Our crews film from the air for cinema and television, and between shoots they carry freight to sites without a road. They need one heavy-lift, folding, multirotor camera drone for both jobs. Two people take it out of a van, spread it by hand and fly. It carries a camcorder on a stabilised mount, or freight in place of that mount. A failed motor must not drop the camera on a film set.

This is a premium working tool: reliability and repair in the field come before price, though waste is not welcome. The maker is a small aircraft firm with its own machine shop and assembly room. Its usual suppliers cover castings, mouldings, sheet work, composites, printing, electronics, heat treatment and finishing.

| Need | Target or limit |
|---|---|
| Volume | 60 a year |
| Freight | 30 kg, in place of the camera mount |
| Camera | 0.9 kg, 1/4-20 UNC socket, HD-SDI output |
| Batteries (owned) | Two packs of 22.2 V, 16 Ah, 190 × 77 × 65 mm, 2 kg each; 44.4 V supply |
| Camera flight | 18 min at 1,900 W mean |
| One motor lost, with camera | Enough lift left to land |
| Mass with camera and packs | 24 kg at most |
| Ready to fly | 2.2 m across the turning propellers, 1.0 m high at most |
| Folded, propellers packed apart | 700 × 550 × 1,300 mm high at most |
| Spreading the arms | By hand, no tools; no start with an arm unlocked |
| Camera aim | Endless pan; tilt from 30° up to straight down; roll 20° each way |
| Camera over flat ground | 25 mm clear in any pose |
| Landing | Level, with freight, at 3 times the weight |
| Weather | Dry, wind to 10 m/s |

## Design

**What the loads come to**

The mass budget with camera is 18.5 kg. The pieces as sized add up to nearer 21 kg by estimate, so I size on 21. Without the camera and its mount, but with 30 kg of freight, the aircraft weighs up to 48 kg, or 470 N. Wind and control need a reserve, so I want half as much thrust again: 118 N from each of six rotors, 708 N in all.

A level landing at 3 times the weight puts 1,400 N on the skids, 700 N a side.

**How many rotors, and which way they fold**

| Choice | Option, sized at the limits | Verdict |
|---|---|---|
| Rotors | Four of 890 mm in 2.2 m | Most disc area, but one failure brings it down |
| | Eight of 590 mm | Two more arms, 2.4 kg |
| | **Six** | Keeps enough lift in balance after a failure, with the fewest arms |
| Fold | Sideways | 512 mm from a hinge 163 mm out: 1,075 mm across, over 700 |
| | Down | The two side arms meet the legs |
| | **Up** | Clears canopy and legs |

With one rotor dead and its opposite idled, four still give 472 N against 206 N with the camera. Propellers of 650 mm on a 675 mm radius leave 25 mm between discs and make 2.0 m overall.

**A hinge that thrust tries to fold**

Folding up has a price: lift works against the lock. At the fold axis 118 N × 0.512 m = 60 N m. The lock pin sits 47 mm from the axis, so it takes 1.3 kN in single shear, 47 MPa on its 5.95 mm diameter. It runs in a hardened bush. An eccentric stop in the opposite cheek takes out the play and sets each arm.

The spring pin catches by itself at both ends. Spread, it goes home and closes a switch. Folded, it lands on a ledge 1.5 mm short, and the switch stays open. The flight controller arms only with all six switches closed.

The arm is a 28 × 1.5 mm carbon tube. At the socket's mouth, 118 N × 469 mm on a section modulus of 785 mm³ gives 70 MPa. The tube has no holes: bonded inserts with collars take the key screws that hold the rotor upright.

**Rotor drive**

| | Needed per rotor | Available |
|---|---|---|
| Freight hover, 3,850 rpm | 78 N, about 2.4 N m | 2.8 N m lasting |
| Full thrust, 4,750 rpm | 118 N, about 3.7 N m | 4.5 N m peak |

The motors drive the propellers directly. The torques are estimates for the thrust rig to confirm.

**Hub and legs as one load path**

Two 2 mm plates close over twelve hinge cheeks. Sixteen posts hang the 2.5 mm payload plate 40 mm below. The legs hang from eight of these posts, so their push goes into the cheeks and does not bend the plate. With the skid 178 mm outboard of its bridge, 700 N makes 125 N m. The posts, 35 mm apart, see 1.6 kN of pull and 2.0 kN of push each. The leg tube sees 700 N × 127 mm / 785 mm³ = 113 MPa. The skid's 20 × 1 mm tube sees more, because it rests on foam sleeves near its ends: 350 N × 172 mm / 270 mm³ makes about 220 MPa, unless the tee, 1.7 mm off the ground, touches first.

With the gimbal off, freight would have nothing to hang on. So four 3 mm eyes sit under the post screws of the arms without a leg, and lead its weight into the posts, past the payload plate. Landing at 3 times the weight, 30 kg pulls with 883 N, 221 N an eye, or 442 N if only two slings are taut. The hook's hole is 21 mm outside the screws, which makes 58 MPa, or 117 MPa with two, against a yield of 276 MPa. Four slings with snap hooks, good for 1 kN each, are to come in the box; they aren't in the model yet. The damper plate stays on, with its coupling's foot 447 mm up, so freight may be 380 mm high.

**Keeping the camera still**

Three like direct drives turn pan, roll and tilt. With the 3.5 kg that pans balanced within 3 mm, the out-of-balance torque is 0.10 N m, against 1 N m lasting and 2 N m peak. The rest accelerates the camera. Each shaft runs in two 6803 bearings 31 mm apart.

Eight silicone mounts of 3.8 N/mm carry 3.8 kg, which swings at 14 Hz. The rotors hover at 42 Hz, so about an eighth of their shake passes. Two drop pins catch the mount if the rubber tears.

**Materials and processes for sixty aircraft**

Sixty aircraft need 360 sockets, too few to repay dies.

| Pieces | Material | Process, and what it asks |
|---|---|---|
| Plates, tray, gussets, freight eyes | Aluminium 6061-T6 | Laser; flat, with drilled holes for pressed-in threads |
| Cheeks, sockets, motor mounts, bridges, gimbal links | 6061-T6 | Milled; round inner corners |
| Posts, inserts, drive housings, mast ends | 6061-T6 | Turned |
| Drive shafts, canopy screws | 7075-T6 | Turned |
| Pivot pins | Stainless 420 | Turned, hardened, ground |
| Arm rests; tilt axle | Stainless 303 | Turned |
| Hinge bushes; friction washers | Phosphor bronze; phenolic laminate | Turned; laser |
| Canopy | ABS | Vacuum-formed; leaning flanks |
| Power board cover, lead guide and clamp | PA12 | Powder-printed |

Carbon plates would be lighter. But the top and payload plates hold pressed-in nuts, which need a metal that yields round them.

**Bought parts**

Motors, propellers, speed controllers, flight controller, radios, carbon tubes, torque motors, slip ring, lock plungers, fuses and connectors are bought.

**Power, and leads that pass the joints**

The packs join in series through an isolator plug under the nose. Each speed controller has its own fuse, so a shorted one stops one rotor. A short ahead of those could start a fire, so each pack has a 300 A time-lag fuse at its front face, in one of its two leads. Loaded hover takes 155 A. Full thrust takes up to 375 A for seconds, 1.25 times the rating, which such a fuse should bear for minutes; a dead short of 1.5 kA is five times it. Phase leads run inside the arm tubes, with a slack loop behind each fold. Gimbal leads run through the hollow shafts. A slip ring, with a coaxial way for HD-SDI, makes pan endless.

**Building and mending it**

1. Speed controllers and power board go on the bottom plate.
2. Each arm is built with its two cheeks, and set down on the plate.
3. The top plate closes the hub; only then is each arm's stop set and locked.
4. Payload plate, freight eyes, legs, avionics and gimbal follow.
5. Packs with their fuses, canopy and propellers come next, and the isolator plug last.

To change an arm, unplug its leads, take out the pivot and two stop screws, and pull the plunger. It then draws out of the closed hub.

**Check against the brief**

| Target | Verdict |
|---|---|
| 60 a year | No piece needs a die; whether the shop has the machine hours for 1,440 cheeks, sockets and motor mounts a year, besides the rest, must be worked out |
| 30 kg freight | Thrust met, 708 N against 470 N; it hangs on four eyes, at no more than 117 of 276 MPa in a landing at 3 times the weight. To be flown |
| Camera, packs, 44.4 V | Met: 0.9 kg on a 1/4-20 screw, with a coaxial lead for HD-SDI; two packs of 190 × 77 × 65 mm, 2 × 22.2 V in series |
| 18 min at 1,900 W | Missed by estimate, to be tested: 570 of 710 Wh at 18.5 kg, but about 700 Wh at 21 kg, a mean of 2,300 W, with no reserve. Would the buyer take 15 min, which leaves about 130 Wh? If not, it must come down to 18.5 kg, with any stronger legs on board |
| One motor lost | Lift met, 472 N against 206 N; control to be tested |
| 24 kg | Met: 18.5 kg budgeted, about 21 kg estimated; to be weighed |
| 2.2 m, 1.0 m high | Met: 2.0 m and 895 mm |
| Folded size | Met: 632 × 482 × 1,163 mm |
| Arms by hand, safe start | Met: the plungers have knobs, and the hinge's drag of 2 N m takes 4 N at the motor; no start unless all six pins are home |
| Camera aim | Met: endless pan, 45° up, 135° down, 25° roll |
| 25 mm over ground | Met: 35 mm at full roll |
| Landing | To be drop-tested; the skid tubes, at about 220 MPa, are the ones to watch |
| Wind 10 m/s | To be tested |
| Cost | Not costed |

The weak spots come from my own choices and stay open; the buyer has yet to say whether the first three will do:

- With 30 kg it draws about 155 A, which empties the packs in 6 minutes.
- The propellers come off for folding, at four screws each.
- The panning camera passes the legs by only about 12 mm, and fixed legs show in sideways shots. How far it can swing on its soft mounts must be worked out before release.
- A landing on one skid's tip is not covered. It could break a leg and tip the aircraft with its propellers turning, so legs and skids must be worked out and drop-tested for it, with freight; that may add mass.
- A blown pack fuse drops the aircraft, so the thrust rig has to show that it outlasts full thrust.
- Freight can swing on its slings; the test flights have to show how much wind it bears.
- The motors are not sealed against rain.

I have yet to put the slings, and whatever the legs, the mass and the camera's swing turn out to need, into the model that follows. I won't release it until the swinging camera is shown to clear the legs, the fuses have outlasted full thrust, the legs have stood their drops, level and on one tip, and it has flown with freight and landed under control with one motor dead; the flight time waits for the buyer's answer.

design.py (build123d, millimetres) builds the pieces and their assembly, and ends with product, the parts list, where each made piece names the folder of its shop programs. Its other words: bodies: what moves as one, the first standing still; joins: how the copies of a body hold; joints: a tree, each at 0 in the pose drawn; stops: copies that meet at the end of a range; cables: drawn only; order: each copy with the way it comes from, and how far; show: about six seconds of the product at work; yearly: how many are made in a year; spec: the ratings, loads, sizes and flows of such a product; drives: what moves each axis; tools: tool points with their payload; balances: it walks, flies, swims or balances. Part 1 of 4:

FILE: design.py
"""Heavy-lift folding hexacopter with a three-axis camera gimbal. The nose points to -y."""
import math

from build123d import *


# ---------------------------------------------------------------- sizes: airframe
ARMS = 6
ROTOR_R, ARM_Z = 675, 585                   # rotor axis from the centre; height of the tubes' axis
PIVOT_R, PIVOT_Z = 163, 604                 # fold axis
FOLD = 90                                   # upward
BLADE_ANGLES = (91, 146, 34, 89, 146, 31)
TUBE_D, TUBE_WALL = 28, 1.5
SOCKET_D = TUBE_D + 0.1                     # with its glue line
PLATE_T, THICK_PLATE_T = 2, 2.5
M_PITCH = {2: 0.4, 2.5: 0.45, 3: 0.5, 4: 0.7, 5: 0.8, 6: 1}
CLEAR = {2: 2.4, 2.5: 2.9, 3: 3.4, 4: 4.5, 6: 6.6}
KEY_HOLE, STUD_HOLE = 3.1, 4.3              # close holes, in which an M3 or M4 locates
LINE_D, LINE_DEPTH = 1, 0.3                 # engraved lines
CLINCH_HOLE = {3: 4.2, 4: 5.4}
LEAD_IN, SLIT, SAW_D = 0.5, 2, 40
PRESS, DOWEL_PRESS, BEARING_PRESS, RUBBER_PRESS, GROMMET_SLIT = 0.04, 0.02, 0.01, 0.4, 0.4

# Hinge: x outward and z up from the fold axis.
TUBE_DROP = PIVOT_Z - ARM_Z
LOCK = (-33, -33)
PIN_D, SHANK_D = 6, 5.98
PLUNGER_THREAD, PLUNGER_PITCH, PLUNGER_PIN_D, PLUNGER_BODY_L, PLUNGER_KNOB, LOCK_PULL = 10, 1, 5.95, 8, (14, 9), 8
LOCK_SWITCH_X, LOCK_SWITCH_SIZE = -10, (10, 8, 6)       # on the plunger
HORN_R, HORN_TOP = 50, 29.85                # the plunger rides on the socket's horn, and drops behind its top when the arm is folded
HORN_LEDGE, HORN_STEP = 31.3, 4             # there it lands on a ledge short of home, so that its switch stays open
LOCK_TIP = 0.5                              # the pulled pin is sunk so far in its body
LOCK_BUSH_D, LOCK_BUSH_L = 10, 10           # DIN 179
REST_D, REST_L, REST_NOTCH = 10, 6.5, 5     # the stop on which a spread arm lies
REST_THROW, REST_SHANK_L, REST_STUD_L, REST_KEY = 0.4, 6.5, 17, 2.5     # its head is eccentric, and sets the arm by 0.5 degrees either way
CHEEK_IN, CHEEK_T, CHEEK_ARC = 20, 8, 65
CHEEK_OUT, CHEEK_MID = CHEEK_IN + CHEEK_T, CHEEK_IN + CHEEK_T / 2
CHEEK_HEEL, CHEEK_NOSE, CHEEK_FOOT = -65, 21, -44
CHEEK_TOP = LOCK[1] + CHEEK_ARC
CHEEK_POCKET = 5.5
INNER_SCREW_X, TOP_SCREW_X, POST_X = -59, -35, -24
STOP_R, STOP_ANGLE, STOP_THREAD, STOP_L, STOP_DOG = 22, 289, 5, 12, (3.5, 2.5)     # a dog-point screw in each cheek stops the folded arm
STOP_GROOVE, STOP_DEPTH, STOP_SPARE, STOP_RUN_OUT = 4, 2.5, 0.08, 3    # their grooves run on so many mm past the folded arm, and degrees past the spread one
DRAIN_X, DRAIN_D = 13, 4
BUSH_D, BUSH_L, BUSH_FLANGE_T, BUSH_BORE = 8, 10, 1, 6.06      # the bore closes to 6.03 in its seat
WASHER_D, WASHER_T = 16, 1                  # 550 N on two of them drag with 2 N m, so the arm's own 4.6 seat it
DISC_D, DISC_H = 12.5, 1.6                  # two disc springs in series, as fitted; free, they are 2 high
SOCKET_W, SOCKET_MOUTH, SOCKET_DEPTH, SOCKET_TOP = 36, 43, 56, 8
SOCKET_FLOOR, MOUTH_CHAMFER, SOCKET_LUG_END = SOCKET_MOUTH - SOCKET_DEPTH, 2, 38
CHANNEL_W, CHANNEL_FLOOR, CABLE_WAY = 22, -26.5, 16
SOCKET_PINCH, SOCKET_LUG_W, SOCKET_SAW = (32, -41.5), 14, (31, -49.5)    # the last is where the saw stops
GLUE_PORT, SEAM_X = (33, 9), 23             # an M3 takes the glue nozzle, and then a screw
PIVOT_HEAD_D, PIVOT_HEAD_T, PIVOT_THREAD_L, PIVOT_KEY = 13, 4.5, 8, 4
# The carbon tubes have no holes: each insert ends in a collar, which takes the key screw
INSERT_L, ROOT_INSERT_L, INSERT_BORE, COLLAR_L, COLLAR_PLAY = 32, 62, 23, 7, 0.2
SOCKET_KEY_X = SOCKET_FLOOR + COLLAR_PLAY + COLLAR_L / 2       # a screw from below clocks the tube

# Motor mount: x outward and z up from where the rotor axis crosses the tube's.
MOUNT_D, MOUNT_TOP, MOUNT_BOTTOM, MOUNT_ROUND = 62, 17, -20, 6
MOUNT_MOUTH, MOUNT_DEPTH, MOUNT_NECK_W = -54, 32, 36
MOUNT_POCKET_D, MOUNT_DECK_T = 49, 4
MOUNT_WINDOW, MOUNT_END_HOLE, MOUNT_CABLE_WAY = (30, 20), 22, 20
MOUNT_PINCH_XS, MOUNT_PINCH_Y, MOUNT_LUG_T, MOUNT_SAW, MOUNT_SHOULDER_X = (-47, -38), -21.5, 14, (-40, -32), -33
MOUNT_EAR, MOUNT_WAIST, MOUNT_LUG_X, MOUNT_RECESS_X = (-46, 23), (-37, 22.5, 13), -51, 21      # the ear's tip; the flute's middle and diameter
MOUNT_KEY_X = MOUNT_MOUTH + MOUNT_DEPTH - COLLAR_PLAY - COLLAR_L / 2       # a second one sets the rotor upright and keeps the mount on
MOTOR_PCD = 35
TUBE_START = PIVOT_R + SOCKET_KEY_X + COLLAR_L / 2
ARM_TUBE_L = round(ROTOR_R + MOUNT_KEY_X - COLLAR_L / 2 - TUBE_START, 1)

# Motor and propeller: z up from the mount's deck.
MOTOR_D, MOTOR_H, MOTOR_BASE_D, MOTOR_BASE_H = 73, 42, 64, 7
STATOR_D, STATOR_BORE, STATOR_Z, STATOR_H, STATOR_TEETH = 62, 28, 12, 21, 24
TOOTH_W, MOTOR_COIL_R, MOTOR_COIL_T = 3, 25, 1.1                                # five turns a tooth, in star
AIR_GAP, MAGNET_T, MAGNET_GAP, FLUX_RING_T = 0.4, 1.5, 2, 2
FLUX_RING_R = STATOR_D / 2 + AIR_GAP + MAGNET_T + FLUX_RING_T
BELL_GROOVE_ZS = (13, 32)
MAGNETS, MOTOR_SHAFT_D, MOTOR_BEARING_ZS = 22, 10, (4, 28)
ADAPTER_D, ADAPTER_H, PROP_PILOT, PROP_PCD = 28, 13, 8, 20
PROP_HUB, PROP_PLATE_T, PROP_BOSS_D, PROP_BOSS_H, PROP_PLATE_HOLE = (66, 30, 6), 2, 27, 4, 27
PROP_Z, CONING = MOTOR_H + ADAPTER_H, 1     # the blades rise by this angle
# radius, leading edge, trailing edge, blade angle, thickness; pitch 280
BLADE = [(30, 14, -14, 0, 5), (48, 14.5, -18, 13, 5.5), (65, 16, -26, 21, 5.5), (82, 17.5, -33.5, 23, 5.5), (100, 18.5, -38, 23, 5.2),
         (122, 19.5, -39.5, 20, 5), (150, 19.5, -38, 16.5, 4.6), (180, 19.5, -34, 14, 4.2), (210, 19, -29.5, 12, 3.8), (240, 18, -24, 10.5, 3.3),
         (270, 17, -18.5, 9.5, 2.8), (295, 14.5, -14.5, 8.5, 2.3), (313, 11.5, -11.5, 8, 1.9), (325, 5, -8.5, 8, 1.4)]

# Hub.
BOTTOM_Z, TOP_Z = PIVOT_Z + CHEEK_FOOT - PLATE_T, PIVOT_Z + CHEEK_TOP      # undersides of the plates
DECK_Z = TOP_Z + PLATE_T
TAB_R, TAB_W = 133, 64
POST_D, POST_L, POST_FLATS, POST_THREAD = 11, 40, (9, 6), 11
STUD_L, STUD_SUNK = 20, 8
PAYLOAD_Z = BOTTOM_Z - POST_L - THICK_PLATE_T
FREIGHT_EYE_T, FREIGHT_EYE_X, FREIGHT_EYE_D = 3, 21, 10                     # the hook's hole lies so far outside the post screws
LAMP_Y, LAMP_SIZE = 175, (34, 32, 10)
ESC_R, ESC_SIZE, ESC_SCREW_GAP = 89, (72, 36, 18), 56
SIGNAL_SOCKET_R, SIGNAL_SOCKET_SIZE = 74, (6, 10, 6)
PHASE_PLUG_R, PHASE_PLUG_SIZE, PHASE_POLES, PHASE_SOCKET_H = 93, (22, 9, 20), 6.5, 7       # MR60
SPACER_H = 6                                                                # under both boards
BUS_D, BUS_T, BUS_SCREW_R = 100, 2, 44                                      # the power board
BUS_Z = BOTTOM_Z + PLATE_T + SPACER_H
BUS_TOP = BUS_Z + BUS_T
BUS_PLUG_R, BUS_PLUG, BRANCH_PLUG = 41, ((21, 10, 26), 11, 4.5), ((10.4, 5.4, 18), 5, 2)   # XT90 and XT30: size, poles apart, pin
BRANCH_ANGLES = (60, 180, 300)                                              # regulator inlets A and B, gimbal
BUS_COVER_WALL, BUS_COVER_ROOM = 1.5, 8.5
TERMINAL_X, TERMINAL_W, TERMINAL_PITCH, TERMINAL_PIN_D, PIN_ROOM = 10, 13, 2.54, 1.2, 0.3
LUG_Y, LUG_T, LUG_D, LUG_L = -13, 2.5, 11, 19
LEAD_D, PHASE_D = 9, 4
LEAD_BEND, PHASE_BEND, LEAD_STRAIGHT = 3 * LEAD_D, 3 * PHASE_D, 6          # the main leads leave their sockets straight for so long
CANOPY_SCREW, THUMB_D, THUMB_H, THUMB_NECK, THUMB_WAIST, THUMB_THREAD = (103, 56), 14, 9, (7, 26), (3, 12), 6
TRAY_POST, TRAY_POST_D, TRAY_POST_L = (85, 48), 8, 32
TRAY_Z = DECK_Z + TRAY_POST_L
PACK_SIZE, PACK_X, PAD_T = (77, 190, 65), 41, 2
PACK_FUSE_X, PACK_FUSE_SIZE = 38, (36, 22, 24)                              # on the pack's front face, in its outer lead
PACK_Z = TRAY_Z + PLATE_T + PAD_T
STRAP_Y, STRAP_W, STRAP_T = 72, 20, 1.5
POWER_SOCKET_SIZE, POWER_PLUG_SIZE, POWER_POLES, POWER_BARRELS, POWER_BARREL_L = (44, 30, 20), (42, 30, 15), 22, (12, 14), 14     # QS12
PACK_SOCKET, ISOLATOR_Y, POWER_SCREW_Y = (31, -78), -125, 8                 # 20 for the fingers between the plugs
CURRENT_SENSOR_SIZE = (26, 8, 24)
BOARD_Y, BOARD_SIZE, BOARD_SCREW = 74, (104, 76, 1.6), (47, 27)             # the regulator board
BOARD_PLUG_XS, BOARD_INLET_XS = (-38, -28, -8, 18), (17, -16)               # in front: video, gimbal logic, 5 V B, 5 V A; at the rear: A, B
BOARD_PLUG_IN, BOARD_PLUG_H = 9, 10                                         # upright outlets, so far from the front edge
CONTROLLER_Y, CONTROLLER_SIZE, CONTROLLER_PAD_T = 6, (54, 40, 16), 6
CARRIER_FRONT, CARRIER_REAR, CARRIER_EDGE = (32, -12), (21, 31), 4.5        # the screws of the controller's carrier
CARRIER_TOP = DECK_Z + PLATE_T
RADIO_X, RADIO_SIZE = 80, (28, 42, 13)
GIMBAL_PLUG_Y, GIMBAL_PLUG_SIZE = -103.5, (22, 11, 9)
ANTENNA_PLUG, ANTENNA_PLUG_SIZE = (-86, 20), (8, 18, 7)
SIDE_WINDOW, FRONT_WINDOW = (48, 12, 28, 40), (0, -32, 102, 24)
LUG_WINDOW = (0, 3, 44, 34)                                                 # over the lugs' screws
GUIDE_WALL, GUIDE_FLANGE, GUIDE_PLAY = 1.5, 2, 0.2                          # the front window's lining
LEAD_CLAMP_Y, LEAD_CLAMP_W, SADDLE_H, LEAD_CLAMP_H = -49, 9, 8, 8.5
VIDEO, VIDEO_SIZE, ANTENNA_L, ANTENNA_ANGLE = (-111, 57), (28, 46, 16), 75, 160

# Canopy: height, half width, y of the nose, of the corners, of the rear bow's start and of the tail.
CANOPY = [(610, 122.5, -191, -101.5, 62, 165.5), (674, 119.5, -187, -98.5, 62, 162.5), (689, 118.5, -185.5, -98, 61.5, 161), (704, 116.5, -183, -97, 60.5, 159),
          (718, 113.5, -178.5, -95.5, 59, 155.5), (732, 108, -172, -93, 56, 149), (746, 98, -161, -88, 51, 138), (761, 83, -144, -80, 44, 121),
          (775, 67, -126, -71, 36, 103)]    # draft at the hem
CROWN = (862, 39.5, -48.5, 3, 36, 75.5)
CANOPY_WALL, CANOPY_DRAFT, SKIRT, PANEL_T, PANEL_RIM, CROWN_LEDGE = 1.9, 0.05, 5, 2, 2.5, 9   # the skirt is trimmed off
NOTCH_Z, NOTCH_HALF, NOTCH_FLARE, NOTCH_R = 641, (58, 30, 30), 9, 4      # half widths at the side and over the hinges
LUG_FACE, LUG_W, LUG_H, LUG_BOSS_H = (16.2, 15.2), 14, 22, 14             # from the screw to the wall, below and above
MAST_Y, MAST_SEAT_Z, MAST_D, MAST_SOCKET, FOOT_H, MAST_HEAD_H = 121, 773, 5, 8, 22, 14
MAST_LEAD, MAST_LEAD_WAY, MAST_LEAD_HOLE, MAST_LEAD_D = (-23, 113, 765), (-0.18, 0.62, 0.76), 11, 3      # square to the wall, and wide enough for the plug
MAST_PIN_Y, MAST_PIN_D, MAST_PIN_L = 6.5, 2, 6                           # keeps the compass's heading
PANEL_DIMPLE_Y, PANEL_DIMPLE_D = 27, 4
PUCK_D, PUCK_Z, PUCK_H = 61, 881, 14
MAST_L = PUCK_Z - MAST_SEAT_Z - FOOT_H - MAST_HEAD_H + 2 * MAST_SOCKET

# Landing gear: in a leg's own axes z runs up the leg from the skid's axis.
SKID_X, SKID_D, SKID_WALL, SKID_L, SPLAY = 300, 20, 1, 464, 18
SLEEVE_D, SLEEVE_BORE, SLEEVE_L = 32, 19, 73
SKID_Z = SLEEVE_D / 2
LEG_START, LEG_END = 12, 470
LEG_TUBE_L = LEG_END - LEG_START - COLLAR_L
LEG_NOSE, LEG_COLLAR, LEG_HEAD, LEG_TOP = 412, 429, 458, 502
LEG_NOSE_D, LEG_COLLAR_D, LEG_HEAD_W, LEG_BOLT_Z, LEG_PINS = 32, 38, 34, 491, ((12, 477), (-12, 477))
GUSSET_T, LEG_PIN_D = 3, 5                  # spring pins through both gussets carry the landing
LEG_RIB_W, LEG_PORT_Z = 8, 443              # the rib on the socket's outer side, and the glue port in it
TIE_Z, TIE_W, TIE_EYE = 430, 3.6, 24
# A leg's bridge is screwed through four posts to the cheeks above it, which take its moment
BRIDGE_X, BRIDGE_SCREW = PIVOT_R + (POST_X + INNER_SCREW_X) / 2, ((POST_X - INNER_SCREW_X) / 2, CHEEK_MID)
BRIDGE_SIZE, BRIDGE_FLANGE, BRIDGE_SIDE_X, BRIDGE_SIDE_DROP = (64, LEG_HEAD_W, 17), (64, 59, 5), 26, 11
TEE_T, TEE_W, TEE_TOP, TEE_BOTTOM, TEE_ROUND, TEE_BEVEL = 16.5, 46, 53, -13, 12, 5
TEE_SCREW_Y, TEE_SCREW_ZS, TEE_SEAT, SKID_SEAT_D = 18, (16, 46), 6, SKID_D + 0.1

# ---------------------------------------------------------------- sizes: gimbal
PAN_Y, TILT_Y, GIMBAL_Z = -31, -97, 203     # the roll and tilt axes cross at this height; with the camera, all three are in balance
DAMPER_X, DAMPER_YS, DAMPER_D, DAMPER_H, KNOB_D, KNOB_H = 80, (-80, -56, 56, 80), 18, 20, 22, 14
DAMPER_WAIST = 7                            # eight of 3.8 N/mm under 3.8 kg swing at 14 Hz; the rotors hover at 42
DROP_PIN_X, DROP_PIN_D, DROP_PIN_L, DROP_HEAD, DROP_HOLE = 53, 7, 30, (19, 2.5), 15        # catch the gimbal if the dampers tear
DAMPER_PLATE_Z = PAYLOAD_Z - DAMPER_H - THICK_PLATE_T
COUPLING_SIZE, COUPLING_BOSS, COUPLING_H, COUPLING_SCREW, COUPLING_PIN_Z = (78, 64, 20), 48, 46, (31, 23), -36
COUPLING_DRAINS, COUPLING_DRAIN_D = [(side * 8, -COUPLING_BOSS / 2, -24) for side in (1, -1)], 3
SPIGOT_D, SPIGOT_L, NECK_D, NECK_EARS = 30, 20, 48, (72, 14)
SPIGOT_HOLE, DIMPLE, DRILL_POINT = 4.2, 5, 0.6         # the point's depth for each mm of radius
# Drive
DRIVE_D, HOUSING_L, DRIVE_L, DRIVE_PCD = 60, 31, 50, 55
HOUSING_GROOVE, HOUSING_GROOVE_D = (5, 6), 56
RING_BORE, SHOULDER_Z, DRIVE_KEY_Z = 57, 18, 11       # the housing goes into its ring as far as the shoulder, and a screw keys it
DRIVE_BEARING = (17, 26, 5)                 # 6803
WAVE_WASHER, WAVE_FREE, WAVE_FITTED = (17.3, 21.5, 0.3), 1.7, 1         # under the shaft's head, it preloads the pair with 45 N
CLIP_SPACER = (17.1, 19.6, 1)               # keeps the circlip's lugs off the outer ring
COIL_D, COIL_BORE, COIL_Z, COIL_L = 50, 36.6, 8, 21
END_PLATE_Z, DRIVE_BOARD_Z, DRIVE_BOARD_D, DRIVE_BOARD_T, DRIVE_BOARD_SCREW = 34, 40.5, 46, 1.6, 20
DRIVE_SOCKET_Y, DRIVE_SOCKET_SIZE, COIL_SOCKET = 14.5, (12, 9, 5.5), (-16, 9.5)
DRIVE_PLUG_SIZE, DRIVE_PLUG_PROUD = (10, 8.5, 4.2), 1      # 10.9 across its corners: it passes the hollow shafts and the neck
HEAD_D, HEAD_L, HEAD_SUNK, HEAD_PCD, HEAD_GRIP, SHAFT_BORE, SHAFT_END = 26, 10, 4, 19.5, 7, 11.5, 40
FORK_W, FORK_DEPTH, FORK_PIN_D, FORK_PIN_R = 3, 3.5, 2, 7.3           # a slot in the shaft's end takes the slip ring's pin, with play all round
DRIVE_GAP = HEAD_L - HEAD_SUNK
STOP_PIN_R, STOP_PIN_D, STOP_PIN_L, STOP_PIN_SUNK = 22.5, 4, 16, 7
RING_D, RING_LUG_W, RING_PINCH = 68, 16, -39.5
NECK_L = 31                                 # from the end plate to the coupling
PAN_FACE_Z = DAMPER_PLATE_Z - COUPLING_H - NECK_L - END_PLATE_Z
PAN_ARM_Z, PAN_ARM_W, PAN_ARM_H = PAN_FACE_Z - DRIVE_GAP, 40, 24
BEAM_Y, BEAM_T, BEAM_H, BEAM_ENDS, BEAM_SCREW_Z = 83, 11, 36, (-124, 96), 7
BEAM_PIN_Z, BEAM_PIN_D, BEAM_PIN_L, BEAM_PIN_SUNK = 14.5, 3, 12, 6
ROLL_FACE_Y = BEAM_Y + BEAM_T + DRIVE_GAP
COLUMN_T, COLUMN_W, COLUMN_TOP, COLUMN_FLOOR = 16, 38, 127, 4
COLUMN_Y = ROLL_FACE_Y + SHOULDER_Z - COLUMN_T
COLUMN_SCREW_X, COLUMN_SCREW_ZS = 9, (101, 117)
IDLE_ARM_X, IDLE_ARM_T, DRIVE_ARM_T, ARM_KNEE_Y, ARM_ROOT_GRIP = -143, 12, 14, 12, 5
IDLE_BEARING = (8, 19, 6)                   # 698
POST_XS, CRADLE_TUBE_D, CRADLE_POST_L = (-118, 92), 18, 100
HUB_SIZE, HUB_SOCKET = (22, 30, 50), 18
HUB_BOTTOM = HUB_SIZE[1] / 2 - HUB_SIZE[2]
TILT_FACE_X = POST_XS[1] + HUB_SIZE[0] / 2 + DRIVE_GAP
DRIVE_ARM_X = TILT_FACE_X + SHOULDER_Z - DRIVE_ARM_T
BAR_D, BAR_Y, BAR_Z, BAR_SOCKET = 14, 24, -49, 20
CLAMP_H, CLAMP_REACH, CLAMP_SCREW_X, CLAMP_EAR = 22, 24, 14, 7
POST_BORE, BAR_BORES = CRADLE_TUBE_D + 0.1, (BAR_D + 0.1, BAR_D + 0.3)
BAR_L = POST_XS[1] - POST_XS[0] - 2 * (CLAMP_REACH - BAR_SOCKET)
CAMERA_X, BASE_SIZE, BASE_BOTTOM, BASE_FLOOR = -28, (72, 84, 36), -12, 6.5
BASE_LEVER, BASE_SCREW_X, BASE_LIP = (28, -36.5), 20, -7
TICK_XS, TICK_ZS = range(-30, 31, 5), (2.5, 7.5)
CAMERA_PLATE_SIZE, CAMERA_PLATE_Y, CAMERA_Y, CAMERA_SLOT = (56, 150, 6), -12, 17, 20       # from the tilt axis, under which the camera's socket lies
CAMERA_Z = GIMBAL_Z + BAR_Z + BASE_BOTTOM + BASE_SIZE[2] + CAMERA_PLATE_SIZE[2]
LENS_Z = 49                                 # above the camera's foot
LEVER_L = 14

X, Y, Z = Vector(1, 0, 0), Vector(0, 1, 0), Vector(0, 0, 1)
ON = (Align.CENTER, Align.CENTER, Align.MIN)
UNDER = (Align.CENTER, Align.CENTER, Align.MAX)


# ---------------------------------------------------------------- drawing helpers
def polar(r, angle):
    return r * math.cos(math.radians(angle)), r * math.sin(math.radians(angle))


def ring(pcd, z=0, count=4, start=45):
    """Points on a pitch circle about the z axis."""
    return [(*polar(pcd / 2, start + 360 * k / count), z) for k in range(count)]


def corners(x, y, z=0):
    return [(sx * x, sy * y, z) for sx in (1, -1) for sy in (1, -1)]


def turn(points, angle):
    """Outline points turned about the origin."""
    c, s = polar(1, angle)
    return [(x * c - y * s, x * s + y * c, *rest) for x, y, *rest in points]


def both_sides(points):
    """A whole outline from its half on +x."""
    return points + [(-x, *rest) for x, *rest in reversed(points) if x]


def outline(points, plane=Plane.XY):
    """A sketch through corners (u, v) or (u, v, radius)."""
    spots, arcs = [Vector(*p[:2]) for p in points], []
    for k, p in enumerate(points):
        here = spots[k]
        if len(p) < 3:
            arcs.append((here, None, here))
            continue
        back, on = (spots[k - 1] - here).normalized(), (spots[(k + 1) % len(spots)] - here).normalized()
        half = math.radians(back.get_angle(on)) / 2
        run = p[2] / math.tan(half)
        arcs.append((here + back * run, here + (back + on).normalized() * (p[2] / math.sin(half) - p[2]), here + on * run))
    edges = []
    for (start, middle, end), following in zip(arcs, arcs[1:] + arcs[:1]):
        if middle is not None:
            edges.append(Edge.make_three_point_arc(start, middle, end))
        if (following[0] - end).length > 1e-6:
            edges.append(Edge.make_line(end, following[0]))
    return plane * Face(Wire(edges))


def window(u, v, width, height, radius, plane=Plane.XY):
    """A sketch of a rectangle with round corners about (u, v)."""
    return outline([(u + a * width / 2, v + b * height / 2, radius) for a, b in ((-1, -1), (1, -1), (1, 1), (-1, 1))], plane)


def across_y(y):
    """The sketch plane (x, z) at y."""
    return Plane.XZ.offset(-y)


def chamfered(points):
    """A turned half section from corners (r, z) or (r, z, chamfer)."""
    out = []
    for k, p in enumerate(points):
        here = Vector(*p[:2])
        sides = (points[k - 1], points[(k + 1) % len(points)]) if len(p) > 2 else ()
        spots = [here + (Vector(*q[:2]) - here).normalized() * p[2] for q in sides] or [here]
        out += [(round(s.X, 4), round(s.Y, 4)) for s in spots]
    return out


def turned(section, mode=Mode.ADD):
    revolve(outline(section, Plane.XZ), Axis.Z, mode=mode)


def boss(d, length, places, along=Z, mode=Mode.ADD):
    with Locations(*[Plane(p, z_dir=along).location for p in places]):
        Cylinder(d / 2, length, align=ON, mode=mode)


def drilled(d, depth, places, along=-Z, lead=0):
    boss(d, depth, places, along, Mode.SUBTRACT)
    if lead:
        with Locations(*[Plane(p, z_dir=along).location for p in places]):
            Cone(d / 2 + lead, d / 2, lead, align=ON, mode=Mode.SUBTRACT)


def tapped(d, depth, places, along=-Z):
    """Blind threads, with three pitches of core hole beyond them."""
    drilled(d, depth, places, along)
    drilled(d - M_PITCH[d], depth + 3 * M_PITCH[d], places, along)


def block(size, at=(0, 0, 0), radius=0, mode=Mode.ADD):
    """A block that stands on the point, with round upright edges."""
    if radius:
        extrude(window(*at[:2], *size[:2], radius, Plane.XY.offset(at[2])), size[2], Z, mode=mode)
    else:
        with Locations(at):
            Box(*size, align=ON, mode=mode)


def cut(sketches, depth, along=Z):
    for sketch in sketches:
        extrude(sketch, depth, along, mode=Mode.SUBTRACT)


def saw_cut(u, v, way, plane):
    """A sketch of what a slitting saw sweeps on its way out from (u, v), along +u or -u."""
    return window(u + way * SAW_D / 2, v, 2 * SAW_D, SAW_D, SAW_D / 2, plane)


def hexagon(flats, z):
    return outline([polar(flats / math.sqrt(3), 60 * k) for k in range(6)], Plane.XY.offset(z))


def keyed(length, width, plane=Plane.XY):
    """A sketch of a plug that goes in one way only: two corners are cut."""
    corner = 0.3 * width
    return outline([(-length / 2, corner - width / 2), (corner - length / 2, -width / 2), (length / 2, -width / 2, 1), (length / 2, width / 2, 1),
                    (corner - length / 2, width / 2), (-length / 2, width / 2 - corner)], plane)


def engraved(length, starts, along, out):
    """Lines that begin at these points of a face that looks this way out."""
    drilled(LINE_D, length, [Vector(p) + out * (LINE_D / 2 - LINE_DEPTH) for p in starts], along)


def round_hub(points):
    """The same points of one arm at all six."""
    return [p for k in range(ARMS) for p in turn(points, 360 / ARMS * k)]


# ---------------------------------------------------------------- standard parts
def make_cap_screw(d, length):
    """ISO 4762."""
    head, key = {2.5: (4.5, 2), 3: (5.5, 2.5), 4: (7, 3)}[d]
    with BuildPart() as screw:
        turned(chamfered([(0, -length), (d / 2, -length, 0.12 * d), (d / 2, 0), (head / 2, 0), (head / 2, d, d / 10), (0, d)]))
        cut([hexagon(key, d)], 0.55 * d, -Z)
    return screw.part


def make_button_screw(d, length):
    """ISO 7380."""
    head, key = {3: (5.7, 2), 4: (7.6, 2.5), 6: (10.5, 4)}[d]
    with BuildPart() as screw:
        turned([(0, -length), (0.38 * d, -length), (d / 2, 0.12 * d - length), (d / 2, 0), (head / 2, 0), (head / 2, 0.55 * d, 0.42 * d), (0, 0.55 * d)])
        cut([hexagon(key, 0.55 * d)], 0.35 * d, -Z)
    return screw.part


def make_headed_screw(d, length, head, height):
    """Pan, nylon and camera screws."""
    with BuildPart() as screw:
        turned(chamfered([(0, -length), (d / 2, -length, 0.12 * d), (d / 2, 0), (head / 2, 0), (head / 2, height, height / 4), (0, height)]))
        block((head, d / 4, height), (0, 0, height * 0.6), mode=Mode.SUBTRACT)
    return screw.part


def make_stud():
    with BuildPart() as stud:
        turned(chamfered([(0, -STUD_L), (2, -STUD_L, 0.5), (2, 0), (0, 0)]))
    return stud.part


def make_lock_nut():
    """ISO 7040 M5."""
    with BuildPart() as nut:
        extrude(hexagon(8, 0), 4.7, Z)
        boss(7.5, 6.2, [(0, 0, 0)])
        drilled(5, 6.2, [(0, 0, 0)], Z)
    return nut.part


def make_clinch_nut(d):
    body, height = {3: (6.3, 1.5), 4: (7.9, 2)}[d]
    with BuildPart() as nut:
        turned([(d / 2, -0.9), (CLINCH_HOLE[d] / 2, -0.9), (CLINCH_HOLE[d] / 2, 0), (body / 2, 0), (body / 2, height), (d / 2, height)])
    return nut.part


def make_heat_insert():
    """M4 x 8."""
    with BuildPart() as insert:
        turned([(2, -8), (2.5, -8), (2.5, 0), (2, 0)])
    return insert.part


def make_grommet(hole, length, slit=False):
    """A flanged rubber sleeve, drawn at its free size; the flange bears on z = 0. A slit one goes round a lead that is already laid."""
    bore, radius, flange = hole / 2 - 1.2, (hole + RUBBER_PRESS) / 2, hole / 2 + 1.2
    with BuildPart() as grommet:
        turned([(bore, -length), (radius, -length), (radius, 0), (flange, 0), (flange, 1), (bore, 1)])
        if slit:
            block((hole, GROMMET_SLIT, length + 1), (hole / 2, 0, -length), mode=Mode.SUBTRACT)
    return grommet.part


def make_canopy_grommet():
    """It grips the lead, and seals on both faces of the wall."""
    bore, radius = (MAST_LEAD_D - RUBBER_PRESS) / 2, MAST_LEAD_HOLE / 2 + 0.5
    with BuildPart() as grommet:
        turned([(bore, -CANOPY_WALL - 1.5), (radius - 1, -CANOPY_WALL - 1.5), (radius + 0.5, -CANOPY_WALL), (radius, -CANOPY_WALL), (radius, -RUBBER_PRESS),
                (radius + 1.5, -RUBBER_PRESS), (radius + 1.5, 1.2), (bore + 1, 3), (bore, 3)])
    return grommet.part


def make_sleeve(bore, outside, length):
    """Tubes, washers, spacers and bearing rings."""
    with BuildPart() as sleeve:
        Cylinder(outside / 2, length, align=ON)
        if bore:
            drilled(bore, length, [(0, 0, 0)], Z)
    return sleeve.part


def make_dowel(d, length):
    """ISO 8734."""
    with BuildPart() as dowel:
        turned(chamfered([(0, 0), (d / 2, 0, d / 10), (d / 2, length, d / 10), (0, length)]))
    return dowel.part


def make_spring_pin(d, length):
    """ISO 8752, as it lies in its hole."""
    with BuildPart() as pin:
        turned(chamfered([(0.3 * d, 0), (d / 2, 0, 0.5), (d / 2, length, 0.5), (0.3 * d, length)]))
        block((d, 0.5, length), (d / 2, 0, 0), mode=Mode.SUBTRACT)
    return pin.part


def make_stop_screw():
    """ISO 4028."""
    dog, shoulder = STOP_DOG[0] / 2, STOP_DOG[1] - STOP_L
    with BuildPart() as screw:
        turned(chamfered([(0, -STOP_L), (dog, -STOP_L, 0.2), (dog, shoulder), (STOP_THREAD / 2, shoulder, 0.4), (STOP_THREAD / 2, 0, 0.4), (0, 0)]))
        cut([hexagon(2.5, 0)], 3, -Z)
    return screw.part


def make_disc_springs():
    """DIN 2093 A 12.5, two in series, with their rims outward."""
    rim, middle = DISC_D / 2, DISC_H / 2
    with BuildPart() as discs:
        turned([(3.1, 0.1), (rim, 0), (rim, middle - 0.1), (3.6, middle), (rim, middle + 0.1), (rim, DISC_H), (3.1, DISC_H - 0.1)])
    return discs.part


def make_wave_washer():
    """Three waves; it is drawn a tenth into each face that it presses on."""
    bore, outside, thickness = WAVE_WASHER
    swing = (WAVE_FITTED + 0.2 - thickness) / 2
    rims = [Edge.make_spline([(*polar(d / 2, angle), (WAVE_FITTED - thickness) / 2 + polar(swing, 3 * angle)[0]) for angle in range(0, 360, 15)], periodic=True) for d in (bore, outside)]
    with BuildPart() as washer:
        extrude(Face.make_surface_from_curves(*rims), thickness, Z)
    return washer.part


def make_outer_ring():
    """6803, with its shields set back."""
    radius, width = DRIVE_BEARING[1] / 2, DRIVE_BEARING[2]
    with BuildPart() as outer:
        turned([(10.05, 0.3), (11.7, 0.3), (11.7, 0), (radius, 0), (radius, width), (11.7, width), (11.7, width - 0.3), (10.05, width - 0.3)])
    return outer.part


def make_circlip():
    """DIN 471, 17 x 1, with its lugs."""
    with BuildPart() as clip:
        turned([(8.1, 0), (10, 0), (10, 1), (8.1, 1)])
        boss(3.6, 1, [(*polar(10.1, side * 16), 0) for side in (1, -1)])
        drilled(1.7, 1, [(*polar(10.1, side * 16), 0) for side in (1, -1)], Z)
        block((6, 2, 1), (9, 0, 0), mode=Mode.SUBTRACT)
    return clip.part


def make_lever():
    """Adjustable clamping lever with an M4 stud. The handle points along +x; lifted, it ratchets back."""
    with BuildPart() as lever:
        turned(chamfered([(0, -LEVER_L), (2, -LEVER_L, 0.5), (2, 0), (4, 0), (4, 10, 1), (0, 10)]))
        extrude(outline([(0, -3.5), (22, -2.5, 2), (22, 2.5, 2), (0, 3.5)], Plane.XY.offset(5)), 4, Z)
    return lever.part


# ---------------------------------------------------------------- hinge and arm
STOP_AT, REST_WAY = polar(STOP_R, STOP_ANGLE), Vector(-LOCK[0], 0, -LOCK[1]).normalized()
REST_AT = Vector(LOCK[0], 0, LOCK[1]) - REST_WAY * REST_THROW
GROOVE_START = STOP_ANGLE - FOLD + math.degrees(((STOP_GROOVE - STOP_DOG[0]) / 2 - STOP_SPARE) / STOP_R)


def hinge_cheek():
    """The cheek on +y, but for its hole at the lock. The inner face is y = 0."""
    shoulder = LOCK[1] + math.sqrt(CHEEK_ARC ** 2 - (CHEEK_NOSE - LOCK[0]) ** 2)
    rake = (CHEEK_NOSE - LOCK[0]) / (shoulder - LOCK[1])
    apex = (CHEEK_NOSE - (CHEEK_TOP - shoulder) / rake, CHEEK_TOP, CHEEK_ARC)
    with BuildPart() as cheek:
        extrude(outline([(CHEEK_HEEL, CHEEK_FOOT, 1), (-17, CHEEK_FOOT, 4), (-6, -33, 6), (CHEEK_NOSE, -33, 3), (CHEEK_NOSE, shoulder), apex,
                         (CHEEK_HEEL, CHEEK_TOP, 1), (CHEEK_HEEL, 21, 2), (-44, 21, 9), (-44, -20, 10), (-54, -31, 6), (CHEEK_HEEL, -31, 2)], Plane.XZ), CHEEK_T, Y)
        cut([outline([(-41, 20, 3), (-30, 20, 2), (-30, 29, 3), (-9, 24, 3), (-9, -2, 3), (-27, -2, 3), (-27, -24, 3), (-41, -24, 3)], Plane.XZ),
             outline([(9.5, 6, 3), (18, 0, 3), (18, -15, 3), (-8, -15, 3), (-8, -8.5, 3), (9.5, -8.5, 6)], Plane.XZ)], CHEEK_POCKET, Y)
        drilled(PIN_D, CHEEK_T, [(0, 0, 0)], Y)
        drilled(DRAIN_D, CHEEK_T, [(DRAIN_X, 0, 0)], Y)
        drilled(STOP_THREAD, CHEEK_T, [(STOP_AT[0], 0, STOP_AT[1])], Y)
        tapped(3, 7, [(x, CHEEK_T / 2, CHEEK_TOP) for x in (INNER_SCREW_X, TOP_SCREW_X)])
        tapped(4, STUD_SUNK + 1, [(x, CHEEK_T / 2, CHEEK_FOOT) for x in (INNER_SCREW_X, POST_X)], Z)
    return cheek.part


def make_left_hinge_cheek():
    """It carries the lock's plunger."""
    with BuildPart() as cheek:
        add(hinge_cheek())
        drilled(PLUNGER_THREAD, CHEEK_T, [(LOCK[0], 0, LOCK[1])], Y)
    return cheek.part


def make_right_hinge_cheek():
    """It carries the arm's rest in a reamed hole."""
    with BuildPart() as cheek:
        add(hinge_cheek())
        drilled(PIN_D, CHEEK_T, [REST_AT], Y)
        mirror(about=Plane.XZ, mode=Mode.REPLACE)
    return cheek.part


HORN_WINDOW = [(-40, -9, 3.5), (-16, 11, 3.5), (-29, 25, 3.5), (-38.5, 14, 3.5)]


def make_root_socket():
    """With the pivot pin and both stop screws out and the plunger pulled, it leaves the closed hub along its arm."""
    half, belly, lug = SOCKET_W / 2, -TUBE_DROP - SOCKET_W / 2, SOCKET_PINCH[1] - 3.5
    notch, tail = turn([(-REST_D / 2, -10, 5), (25, -10), (25, 16), (-REST_D / 2, 16)], 135), LOCK[0] - 8
    profile = [(CHEEK_NOSE, belly), (-19, belly, 8), (-26, LOCK[1] - 8, 8), (tail, LOCK[1] - 8, 7.9), (tail, -22, 10), (-24, -1, 10), (-7, SOCKET_TOP, 12), (15, SOCKET_TOP, 5), (CHEEK_NOSE, 2)]
    mouth = [(-half, belly, half), (half, belly, half), (half, 0, 6), (-half, 0, 6)]
    with BuildPart() as socket:
        extrude(outline(profile, across_y(-half)), SOCKET_W, Y)
        with BuildSketch(across_y(half)) as horn:      # on the plunger's side only
            Circle(HORN_R)
            add(outline([(-60, LOCK[1]), (0, LOCK[1]), (0, SOCKET_TOP), (-29, HORN_LEDGE, 3), (-60, HORN_LEDGE)]), mode=Mode.INTERSECT)
            add(outline(profile))
            fillet(horn.vertices().filter_by(lambda v: abs(v.X) < 0.01 and v.Y > 0 or abs(math.hypot(v.X, v.Y) - HORN_R) < 0.01 and v.Y < 0), 6.5)
            add(outline(HORN_WINDOW), mode=Mode.SUBTRACT)
        extrude(amount=half - CHANNEL_W / 2)
        block((HORN_R, HORN_STEP, HORN_LEDGE - HORN_TOP), (-HORN_R / 2, half - HORN_STEP / 2, HORN_TOP), mode=Mode.SUBTRACT)      # the folded arm's catch
        extrude(outline(mouth, Plane.YZ.offset(CHEEK_NOSE)), SOCKET_MOUTH - CHEEK_NOSE, X)
        chamfer(socket.faces().sort_by(Axis.X)[-1].edges(), MOUTH_CHAMFER)
        with BuildSketch(Plane.YZ.offset(CHEEK_NOSE)) as nose:
            add([outline(mouth), window(0, lug + 8, SOCKET_LUG_W, 16, 0.5)])
            fillet(nose.vertices().filter_by_position(Axis.Y, belly, belly + 3), 3.5)
        extrude(amount=SOCKET_LUG_END - CHEEK_NOSE)
        drilled(SOCKET_D, SOCKET_DEPTH, [(SOCKET_MOUTH, 0, -TUBE_DROP)], -X, LEAD_IN)
        drilled(CABLE_WAY, 5, [(SOCKET_FLOOR, 0, -TUBE_DROP)], -X)
        cut([window(-24, 0, 72, CHANNEL_W, CHANNEL_W / 2, Plane.XY.offset(BUSH_D / 2 + 1))], SOCKET_TOP)
        cut([window(SOCKET_FLOOR - 23, 0, 40, CHANNEL_W, 5.5, Plane.XY.offset(CHANNEL_FLOOR))], 40)
        cut([saw_cut(*SOCKET_SAW, 1, across_y(-SLIT / 2))], SLIT, Y)
        drilled(BUSH_D, SOCKET_W, [(0, half, 0)], -Y)
        drilled(LOCK_BUSH_D - DOWEL_PRESS, LOCK_BUSH_L, [(LOCK[0], half, LOCK[1])], -Y)
        cut([outline([(LOCK[0] + x, LOCK[1] + z, *r) for x, z, *r in notch], across_y(-half))], REST_NOTCH, Y)       # its end lies on the rest
        with BuildSketch(across_y(half), across_y(STOP_DEPTH - half)):      # the grooves whose ends stop the folded arm
            with BuildLine(mode=Mode.PRIVATE) as path:
                CenterArc((0, 0), STOP_R, GROOVE_START, STOP_ANGLE + STOP_RUN_OUT - GROOVE_START)
            SlotArc(path.edge(), STOP_GROOVE)
        extrude(amount=STOP_DEPTH, mode=Mode.SUBTRACT)
        drilled(CLEAR[3], half, [(SOCKET_PINCH[0], 0, SOCKET_PINCH[1])], Y)
        drilled(3, half, [(SOCKET_PINCH[0], 0, SOCKET_PINCH[1])], -Y)
        drilled(3, 12, [(*GLUE_PORT, 0)])
        drilled(3, 6, [(SOCKET_KEY_X, 0, belly)], Z)
        engraved(SOCKET_MOUTH - SEAM_X, [(SEAM_X, 0, 0)], X, Z)
    return socket.part


BUSH = chamfered([(BUSH_BORE / 2, -BUSH_L, 0.2), ((BUSH_D + PRESS) / 2, -BUSH_L, 0.4), ((BUSH_D + PRESS) / 2, 0), (WASHER_D / 2, 0),
                  (WASHER_D / 2, BUSH_FLANGE_T, 0.2), (BUSH_BORE / 2, BUSH_FLANGE_T, 0.3)])
REST = chamfered([(0, -REST_STUD_L), (2.5, -REST_STUD_L, 0.6), (2.5, -REST_SHANK_L - 2), (1.9, -REST_SHANK_L - 2), (1.9, -REST_SHANK_L), (SHANK_D / 2, -REST_SHANK_L, 0.5), (SHANK_D / 2, 0), (0, 0)])
PIVOT_GRIP = 2 * CHEEK_OUT + DISC_H
PIVOT = chamfered([(0, -PIVOT_GRIP - PIVOT_THREAD_L), (2.5, -PIVOT_GRIP - PIVOT_THREAD_L, 0.6), (2.5, -PIVOT_GRIP), (1.9, -PIVOT_GRIP), (1.9, 2 - PIVOT_GRIP),
                   (SHANK_D / 2, 2 - PIVOT_GRIP, 0.5), (SHANK_D / 2, 0), (PIVOT_HEAD_D / 2, 0), (PIVOT_HEAD_D / 2, PIVOT_HEAD_T, 0.6), (0, PIVOT_HEAD_T)])
INSERT_R = TUBE_D / 2 - TUBE_WALL - 0.05
COLLAR_R = TUBE_D / 2 - 0.05


def insert_section(length):
    return chamfered([(INSERT_BORE / 2, 0, 0.3), (COLLAR_R, 0, 0.4), (COLLAR_R, COLLAR_L), (INSERT_R, COLLAR_L), (INSERT_R, length, 0.4), (INSERT_BORE / 2, length, 0.3)])


def make_hinge_bush():
    with BuildPart() as bush:
        turned(BUSH)
    return bush.part


def make_friction_washer():
    return make_sleeve(PIN_D + 0.3, WASHER_D, WASHER_T)


def make_pivot_pin():
    with BuildPart() as pin:
        turned(PIVOT)
        cut([hexagon(PIVOT_KEY, PIVOT_HEAD_T)], 2.5, -Z)
        drilled(PIVOT_KEY, 3, [(0, 0, PIVOT_HEAD_T)])
    return pin.part


def make_arm_rest():
    """On the finished hub, with the plunger home, a key turns it up to the socket, and holds it while its nut is tightened."""
    with BuildPart() as rest:
        turned(REST)
        boss(REST_D, REST_L, [(REST_THROW, 0, 0)])
        cut([hexagon(REST_KEY, -REST_STUD_L)], 2.5)
        drilled(REST_KEY, 3, [(0, 0, -REST_STUD_L)], Z)
    return rest.part


def make_plunger_body():
    """Indexing plunger, from the cheek's outer face. Its switch closes within 0.5 of home, and can be turned on the body."""
    with BuildPart() as body:
        boss(PLUNGER_THREAD, CHEEK_T + PLUNGER_BODY_L, [(0, 0, -CHEEK_T)])
        extrude(hexagon(12, 0), 4, Z)
        block(LOCK_SWITCH_SIZE, (LOCK_SWITCH_X, 0, PLUNGER_BODY_L - LOCK_SWITCH_SIZE[2]), radius=1)
        drilled(PIN_D, CHEEK_T + PLUNGER_BODY_L, [(0, 0, PLUNGER_BODY_L)])
    return body.part

def make_lock_pin():
    """The plunger's pin and knob. Its spring drives it home, and it cannot be taken out."""
    tip, radius, top = LOCK_TIP - CHEEK_T - LOCK_PULL, PLUNGER_KNOB[0] / 2, PLUNGER_BODY_L + PLUNGER_KNOB[1]
    with BuildPart() as pin:
        turned(chamfered([(0, tip), (PLUNGER_PIN_D / 2, tip, 0.6), (PLUNGER_PIN_D / 2, PLUNGER_BODY_L), (radius - 2, PLUNGER_BODY_L), (radius - 2, top - 6), (radius, top - 4), (radius, top, 1), (0, top)]))
    return pin.part


def make_insert(length):
    """The tube's end stands on its collar. An arm's two are bonded in on V-blocks, with a pin of the jig in each key hole."""
    with BuildPart() as insert:
        turned(insert_section(length))
        drilled(KEY_HOLE, COLLAR_R, [(0, 0, COLLAR_L / 2)], X)
    return insert.part


MOUNT_RECESS = [(11, 10), (19, -14), (26, 10)]


def make_motor_mount():
    half, radius, floor = MOUNT_NECK_W / 2, MOUNT_D / 2, MOUNT_MOUTH + MOUNT_DEPTH
    height, deck, lug = MOUNT_TOP - MOUNT_BOTTOM, MOUNT_TOP - MOUNT_DECK_T, MOUNT_PINCH_Y - 4.5
    with BuildPart() as mount:
        with BuildSketch(Plane.XY.offset(MOUNT_BOTTOM)) as plan:
            Circle(radius)
            Rectangle(-MOUNT_MOUTH, MOUNT_NECK_W, align=(Align.MAX, Align.CENTER))
            fillet(plan.vertices().filter_by_position(Axis.X, -radius, -half), 7)
        extrude(amount=height)
        fillet(mount.faces().sort_by(Axis.Z)[0].edges().filter_by(lambda e: e.center().X > MOUNT_MOUTH + 1), MOUNT_ROUND)
        for side in (1, -1):              # the neck's round shoulders
            extrude(outline([(side * 25, MOUNT_TOP + 5), (0, MOUNT_TOP + 5), (0, MOUNT_TOP), (side * half, MOUNT_TOP, MOUNT_ROUND), (side * half, 0), (side * 25, 0)],
                            Plane.YZ.offset(MOUNT_MOUTH)), MOUNT_SHOULDER_X - MOUNT_MOUTH, X, mode=Mode.SUBTRACT)
        chamfer(mount.faces().sort_by(Axis.X)[0].edges(), MOUTH_CHAMFER)
        with BuildSketch(Plane.XY.offset(-MOUNT_LUG_T / 2)) as ear:
            Circle(radius)
            add(outline([(MOUNT_LUG_X, MOUNT_EAR[1] - 4), (MOUNT_LUG_X, lug, 3), (0, lug), (0, 0), (MOUNT_WAIST[0], 0), (MOUNT_WAIST[0], half), (*MOUNT_EAR, 2)]))
            fillet(ear.vertices().filter_by(lambda v: abs(v.Y - lug) < 0.01 and v.X > -radius), 7)
        extrude(amount=MOUNT_LUG_T)
        drilled(MOUNT_WAIST[2], height, [(*MOUNT_WAIST[:2], MOUNT_TOP)])
        with BuildSketch(Plane.XY.offset(MOUNT_BOTTOM)) as pocket:
            Circle(MOUNT_POCKET_D / 2)
            with Locations((floor + 3, 0)):
                Rectangle(20, MOUNT_D, align=(Align.MAX, Align.CENTER), mode=Mode.SUBTRACT)
            fillet(pocket.vertices().filter_by_position(Axis.X, floor, floor + 4), 5.5)
        extrude(amount=deck - MOUNT_BOTTOM, mode=Mode.SUBTRACT)
        drilled(TUBE_D, MOUNT_DEPTH, [(MOUNT_MOUTH, 0, 0)], X, LEAD_IN)
        drilled(MOUNT_CABLE_WAY, 10, [(floor, 0, 0)], X)
        drilled(MOUNT_END_HOLE, 12, [(radius, 0, -2)], -X)
        cut([window(2, -2, *MOUNT_WINDOW, 8, across_y(-radius))], MOUNT_D, Y)
        cut([outline([(side * y, z, 2) for y, z in MOUNT_RECESS], Plane.YZ.offset(MOUNT_RECESS_X)) for side in (1, -1)], radius, X)
        cut([saw_cut(*MOUNT_SAW, -1, Plane.XY.offset(-SLIT / 2))], SLIT)
        drilled(16, MOUNT_DECK_T, [(0, 0, MOUNT_TOP)])
        drilled(CLEAR[4], MOUNT_DECK_T, ring(MOTOR_PCD, MOUNT_TOP))
        drilled(CLEAR[3], MOUNT_LUG_T / 2, [(x, MOUNT_PINCH_Y, 0) for x in MOUNT_PINCH_XS], Z)
        drilled(3, MOUNT_LUG_T / 2, [(x, MOUNT_PINCH_Y, 0) for x in MOUNT_PINCH_XS])
        drilled(3, 7, [(MOUNT_KEY_X, 0, MOUNT_BOTTOM)], Z)
    return mount.part


# ---------------------------------------------------------------- motor and propeller
def make_motor_base():
    low, high = MOTOR_BEARING_ZS
    with BuildPart() as base:
        turned(chamfered([(11, 0), (MOTOR_BASE_D / 2 - 1, 0), (MOTOR_BASE_D / 2, 1), (MOTOR_BASE_D / 2, MOTOR_BASE_H, 0.5), (STATOR_BORE / 2 + 1, MOTOR_BASE_H), (STATOR_BORE / 2 + 1, STATOR_Z),
                          (STATOR_BORE / 2, STATOR_Z), (STATOR_BORE / 2, high + 6), (11, high + 6), (11, high), (9.5, high), (9.5, low + 6), (11, low + 6)]))
        with PolarLocations(MOTOR_BASE_D / 2, 8):      # cooling slots; the leads leave by the outer one
            with Locations((0, 0, 2)):
                Box(18, 13, MOTOR_BASE_H, align=ON, mode=Mode.SUBTRACT)
        drilled(4, MOTOR_BASE_H, ring(MOTOR_PCD), Z)
    return base.part


def make_laminations(hub, yoke, tips, teeth, length):
    """A stack of laminations whose teeth stand out from the yoke."""
    pitch, half = 360 / teeth, TOOTH_W / 2
    tooth = [(yoke, -half), (tips - 1.5, -half), (tips - 1.5, -3), (tips - 0.15, -3), (tips - 0.15, 3), (tips - 1.5, 3), (tips - 1.5, half), (yoke, half)]
    with BuildPart() as stack:
        extrude(outline([p for k in range(teeth) for p in turn(tooth, k * pitch)]), length, Z)
        drilled(2 * hub, length, [(0, 0, 0)], Z)
    return stack.part


def make_motor_stator():
    return make_laminations(STATOR_BORE / 2, 19, STATOR_D / 2, STATOR_TEETH, STATOR_H)


def make_motor_winding():
    """The coils, joined by the star ring under the stack."""
    with BuildPart() as winding:
        with PolarLocations(MOTOR_COIL_R, STATOR_TEETH):
            with Locations((0, 0, -3)):
                Box(9, TOOTH_W + 2 * MOTOR_COIL_T, STATOR_H + 6, align=ON)
            Box(10, TOOTH_W, STATOR_H, align=ON, mode=Mode.SUBTRACT)
        turned([(22, -4), (27, -4), (27, -2), (22, -2)])
    return winding.part


def make_motor_bell():
    """The flux ring goes in from the open end, as far as a shoulder."""
    radius, shoulder = MOTOR_D / 2, STATOR_Z + STATOR_H
    with BuildPart() as bell:
        turned([(MOTOR_SHAFT_D / 2, MOTOR_H - 7), (14, MOTOR_H - 7), (16, MOTOR_H - 2.5), (radius - 2.5, MOTOR_H - 2.5), (radius - 2.5, shoulder),
                (FLUX_RING_R, shoulder), (FLUX_RING_R, MOTOR_BASE_H + 1), (radius - 1, MOTOR_BASE_H + 1),
                (radius, MOTOR_BASE_H + 3), (radius, MOTOR_H - 3), (radius - 3, MOTOR_H), (MOTOR_SHAFT_D / 2, MOTOR_H)])
        with PolarLocations(radius, 8, 22.5):          # vents
            with Locations((0, 0, MOTOR_H - 6)):
                Box(9, 17, 3, align=ON, mode=Mode.SUBTRACT)
        for z in BELL_GROOVE_ZS:
            turned([(radius - 0.4, z), (radius, z - 0.4), (radius, z + 0.4)], Mode.SUBTRACT)
        drilled(3, 8, ring(PROP_PCD, MOTOR_H))
    return bell.part


def make_motor_magnets():
    """The steel flux ring, with the magnets bonded inside it."""
    inside = STATOR_D / 2 + AIR_GAP
    with BuildPart() as magnets:
        turned([(inside, 0), (FLUX_RING_R, 0), (FLUX_RING_R, STATOR_H), (inside, STATOR_H)])
        with PolarLocations(inside, MAGNETS):
            Box(2 * MAGNET_T, MAGNET_GAP, STATOR_H, align=ON, mode=Mode.SUBTRACT)
    return magnets.part


def make_motor_shaft():
    """With its retainer, which takes the lift, and the propeller's pilot."""
    low, high = MOTOR_BEARING_ZS
    radius, top = MOTOR_SHAFT_D / 2, PROP_Z + PROP_HUB[2] + PROP_BOSS_H + 1
    with BuildPart() as shaft:
        turned(chamfered([(0, 1), (6.5, 1), (6.5, low), (radius, low), (radius, high + 6), (6.5, high + 6), (6.5, MOTOR_H - 7), (radius, MOTOR_H - 7), (radius, MOTOR_H),
                          (PROP_PILOT / 2 - 0.02, MOTOR_H), (PROP_PILOT / 2 - 0.02, top, 0.5), (2, top), (2, top - 8), (0, top - 8)]))
    return shaft.part


ADAPTER = chamfered([(PROP_PILOT / 2, 0, 0.3), (ADAPTER_D / 2, 0, 0.5), (ADAPTER_D / 2, ADAPTER_H, 0.5), (PROP_PILOT / 2, ADAPTER_H, 0.3)])


def make_propeller_adapter():
    with BuildPart() as adapter:
        turned(ADAPTER)
        drilled(CLEAR[3], ADAPTER_H, ring(PROP_PCD), Z)
    return adapter.part


def aerofoil(radius, leading, trailing, angle, thickness):
    """A cambered section of the blade on +x; its leading edge is on +y."""
    chord, slope = leading - trailing, math.tan(math.radians(angle))
    camber = 0.03 * chord * min(angle / 6, 1)
    middle = PROP_HUB[2] / 2 + (radius - BLADE[0][0]) * math.tan(math.radians(CONING))

    def point(t, side):
        half = thickness * 1.2 * math.sqrt(t) * (1 - t) + 0.3 * math.sqrt(t)
        y = leading - t * chord
        return Vector(radius, y, middle + (y - leading / 2) * slope + 4 * camber * t * (1 - t) + side * half)

    stations = (1, 0.75, 0.5, 0.28, 0.12, 0.03)
    points = [point(t, 1) for t in stations] + [point(0, 0)] + [point(t, -1) for t in reversed(stations)]
    return Wire([Edge.make_spline(points, parameters=list(range(len(points)))), Edge.make_line(points[-1], points[0])])


def make_ccw_propeller():
    blade = Solid.make_loft([aerofoil(*row) for row in BLADE])
    with BuildPart() as propeller:
        block(PROP_HUB, radius=3)
        with PolarLocations(0, 2):
            add(blade)
        drilled(PROP_PILOT, PROP_HUB[2], [(0, 0, 0)], Z)
        drilled(CLEAR[3], PROP_HUB[2], ring(PROP_PCD), Z)
    return propeller.part


def make_cw_propeller():
    with BuildPart() as propeller:
        add(make_ccw_propeller())
        mirror(about=Plane.XZ, mode=Mode.REPLACE)
    return propeller.part


def make_propeller_plate():
    with BuildPart() as plate:
        extrude(outline([(38, 0, 4.5), (0, 16, 30), (-38, 0, 4.5), (0, -16, 30)]), PROP_PLATE_T, Z)
        boss(PROP_BOSS_D, PROP_BOSS_H, [(0, 0, 0)])
        drilled(PROP_PILOT + 0.2, PROP_BOSS_H, [(0, 0, 0)], Z)
        drilled(CLEAR[3], PROP_BOSS_H, ring(PROP_PCD), Z)
        drilled(3, PROP_PLATE_T, ring(2 * PROP_PLATE_HOLE, count=2, start=0), Z)
    return plate.part


# ---------------------------------------------------------------- hub
def cheek_screws(x):
    return round_hub([(PIVOT_R + x, side * CHEEK_MID, 0) for side in (1, -1)])


ESC_SCREWS = round_hub(turn([(ESC_R + side * ESC_SCREW_GAP / 2, 0, 0) for side in (1, -1)], 30))
BUS_SCREWS = ring(2 * BUS_SCREW_R, count=3, start=0)
BOARD_SCREWS = [(x, BOARD_Y + y, 0) for x, y, _ in corners(*BOARD_SCREW)]
LEG_POSTS = [(side * BRIDGE_X + x, y, 0) for side in (1, -1) for x, y, _ in corners(*BRIDGE_SCREW)]
PLAIN_POSTS, HEEL_SCREWS = ([p for p in cheek_screws(x) if abs(p[1]) > CHEEK_OUT] for x in (POST_X, INNER_SCREW_X))     # of the four arms without a leg
DAMPERS = [(side * DAMPER_X, y, 0) for side in (1, -1) for y in DAMPER_YS]
COUPLING_SCREWS = [(x, PAN_Y + y, 0) for x, y, _ in corners(*COUPLING_SCREW)]
DROP_PINS = [(side * DROP_PIN_X, 0, 0) for side in (1, -1)]
PACK_SOCKET_SCREWS = [(x, PACK_SOCKET[1] + y, 0) for x, y, _ in corners(PACK_SOCKET[0], POWER_SCREW_Y)]
LEAD_CLAMP_SCREWS = [(side * PACK_SOCKET[0], LEAD_CLAMP_Y, 0) for side in (1, -1)]
CARRIER_SCREWS = [(side * x, y, 0) for x, y in (CARRIER_FRONT, CARRIER_REAR) for side in (1, -1)]
DECK_NUTS = PACK_SOCKET_SCREWS + LEAD_CLAMP_SCREWS + CARRIER_SCREWS
ISOLATOR_POSTS = [(0, ISOLATOR_Y + side * POWER_SCREW_Y, 0) for side in (1, -1)]


def make_top_plate():
    with BuildPart() as plate:
        extrude(outline(round_hub([(TAB_R, -TAB_W / 2, 3), (TAB_R, TAB_W / 2, 3)])), PLATE_T, Z)
        extrude(window(0, ISOLATOR_Y, 30, 32, 6), PLATE_T, Z)
        cut([window(side * SIDE_WINDOW[0], *SIDE_WINDOW[1:], 10) for side in (1, -1)] + [window(*FRONT_WINDOW, 8), window(*LUG_WINDOW, 6), window(0, BOARD_Y, 56, 50, 10)], PLATE_T)
        cut([window(side * 110, 0, 24, 26, 8) for side in (1, -1)], PLATE_T)
        drilled(CLEAR[3], PLATE_T, cheek_screws(INNER_SCREW_X) + cheek_screws(TOP_SCREW_X) + corners(*TRAY_POST) + ISOLATOR_POSTS, Z)
        drilled(CLINCH_HOLE[3], PLATE_T, BOARD_SCREWS + DECK_NUTS, Z)
        drilled(CLINCH_HOLE[4], PLATE_T, corners(*CANOPY_SCREW), Z)
    return plate.part


LEAD_ARC = (PACK_SOCKET[1] + POWER_SOCKET_SIZE[1] / 2 + LEAD_STRAIGHT, POWER_SOCKET_SIZE[2] / 2 - LEAD_BEND)     # y and height over the deck, about which the main leads bend down
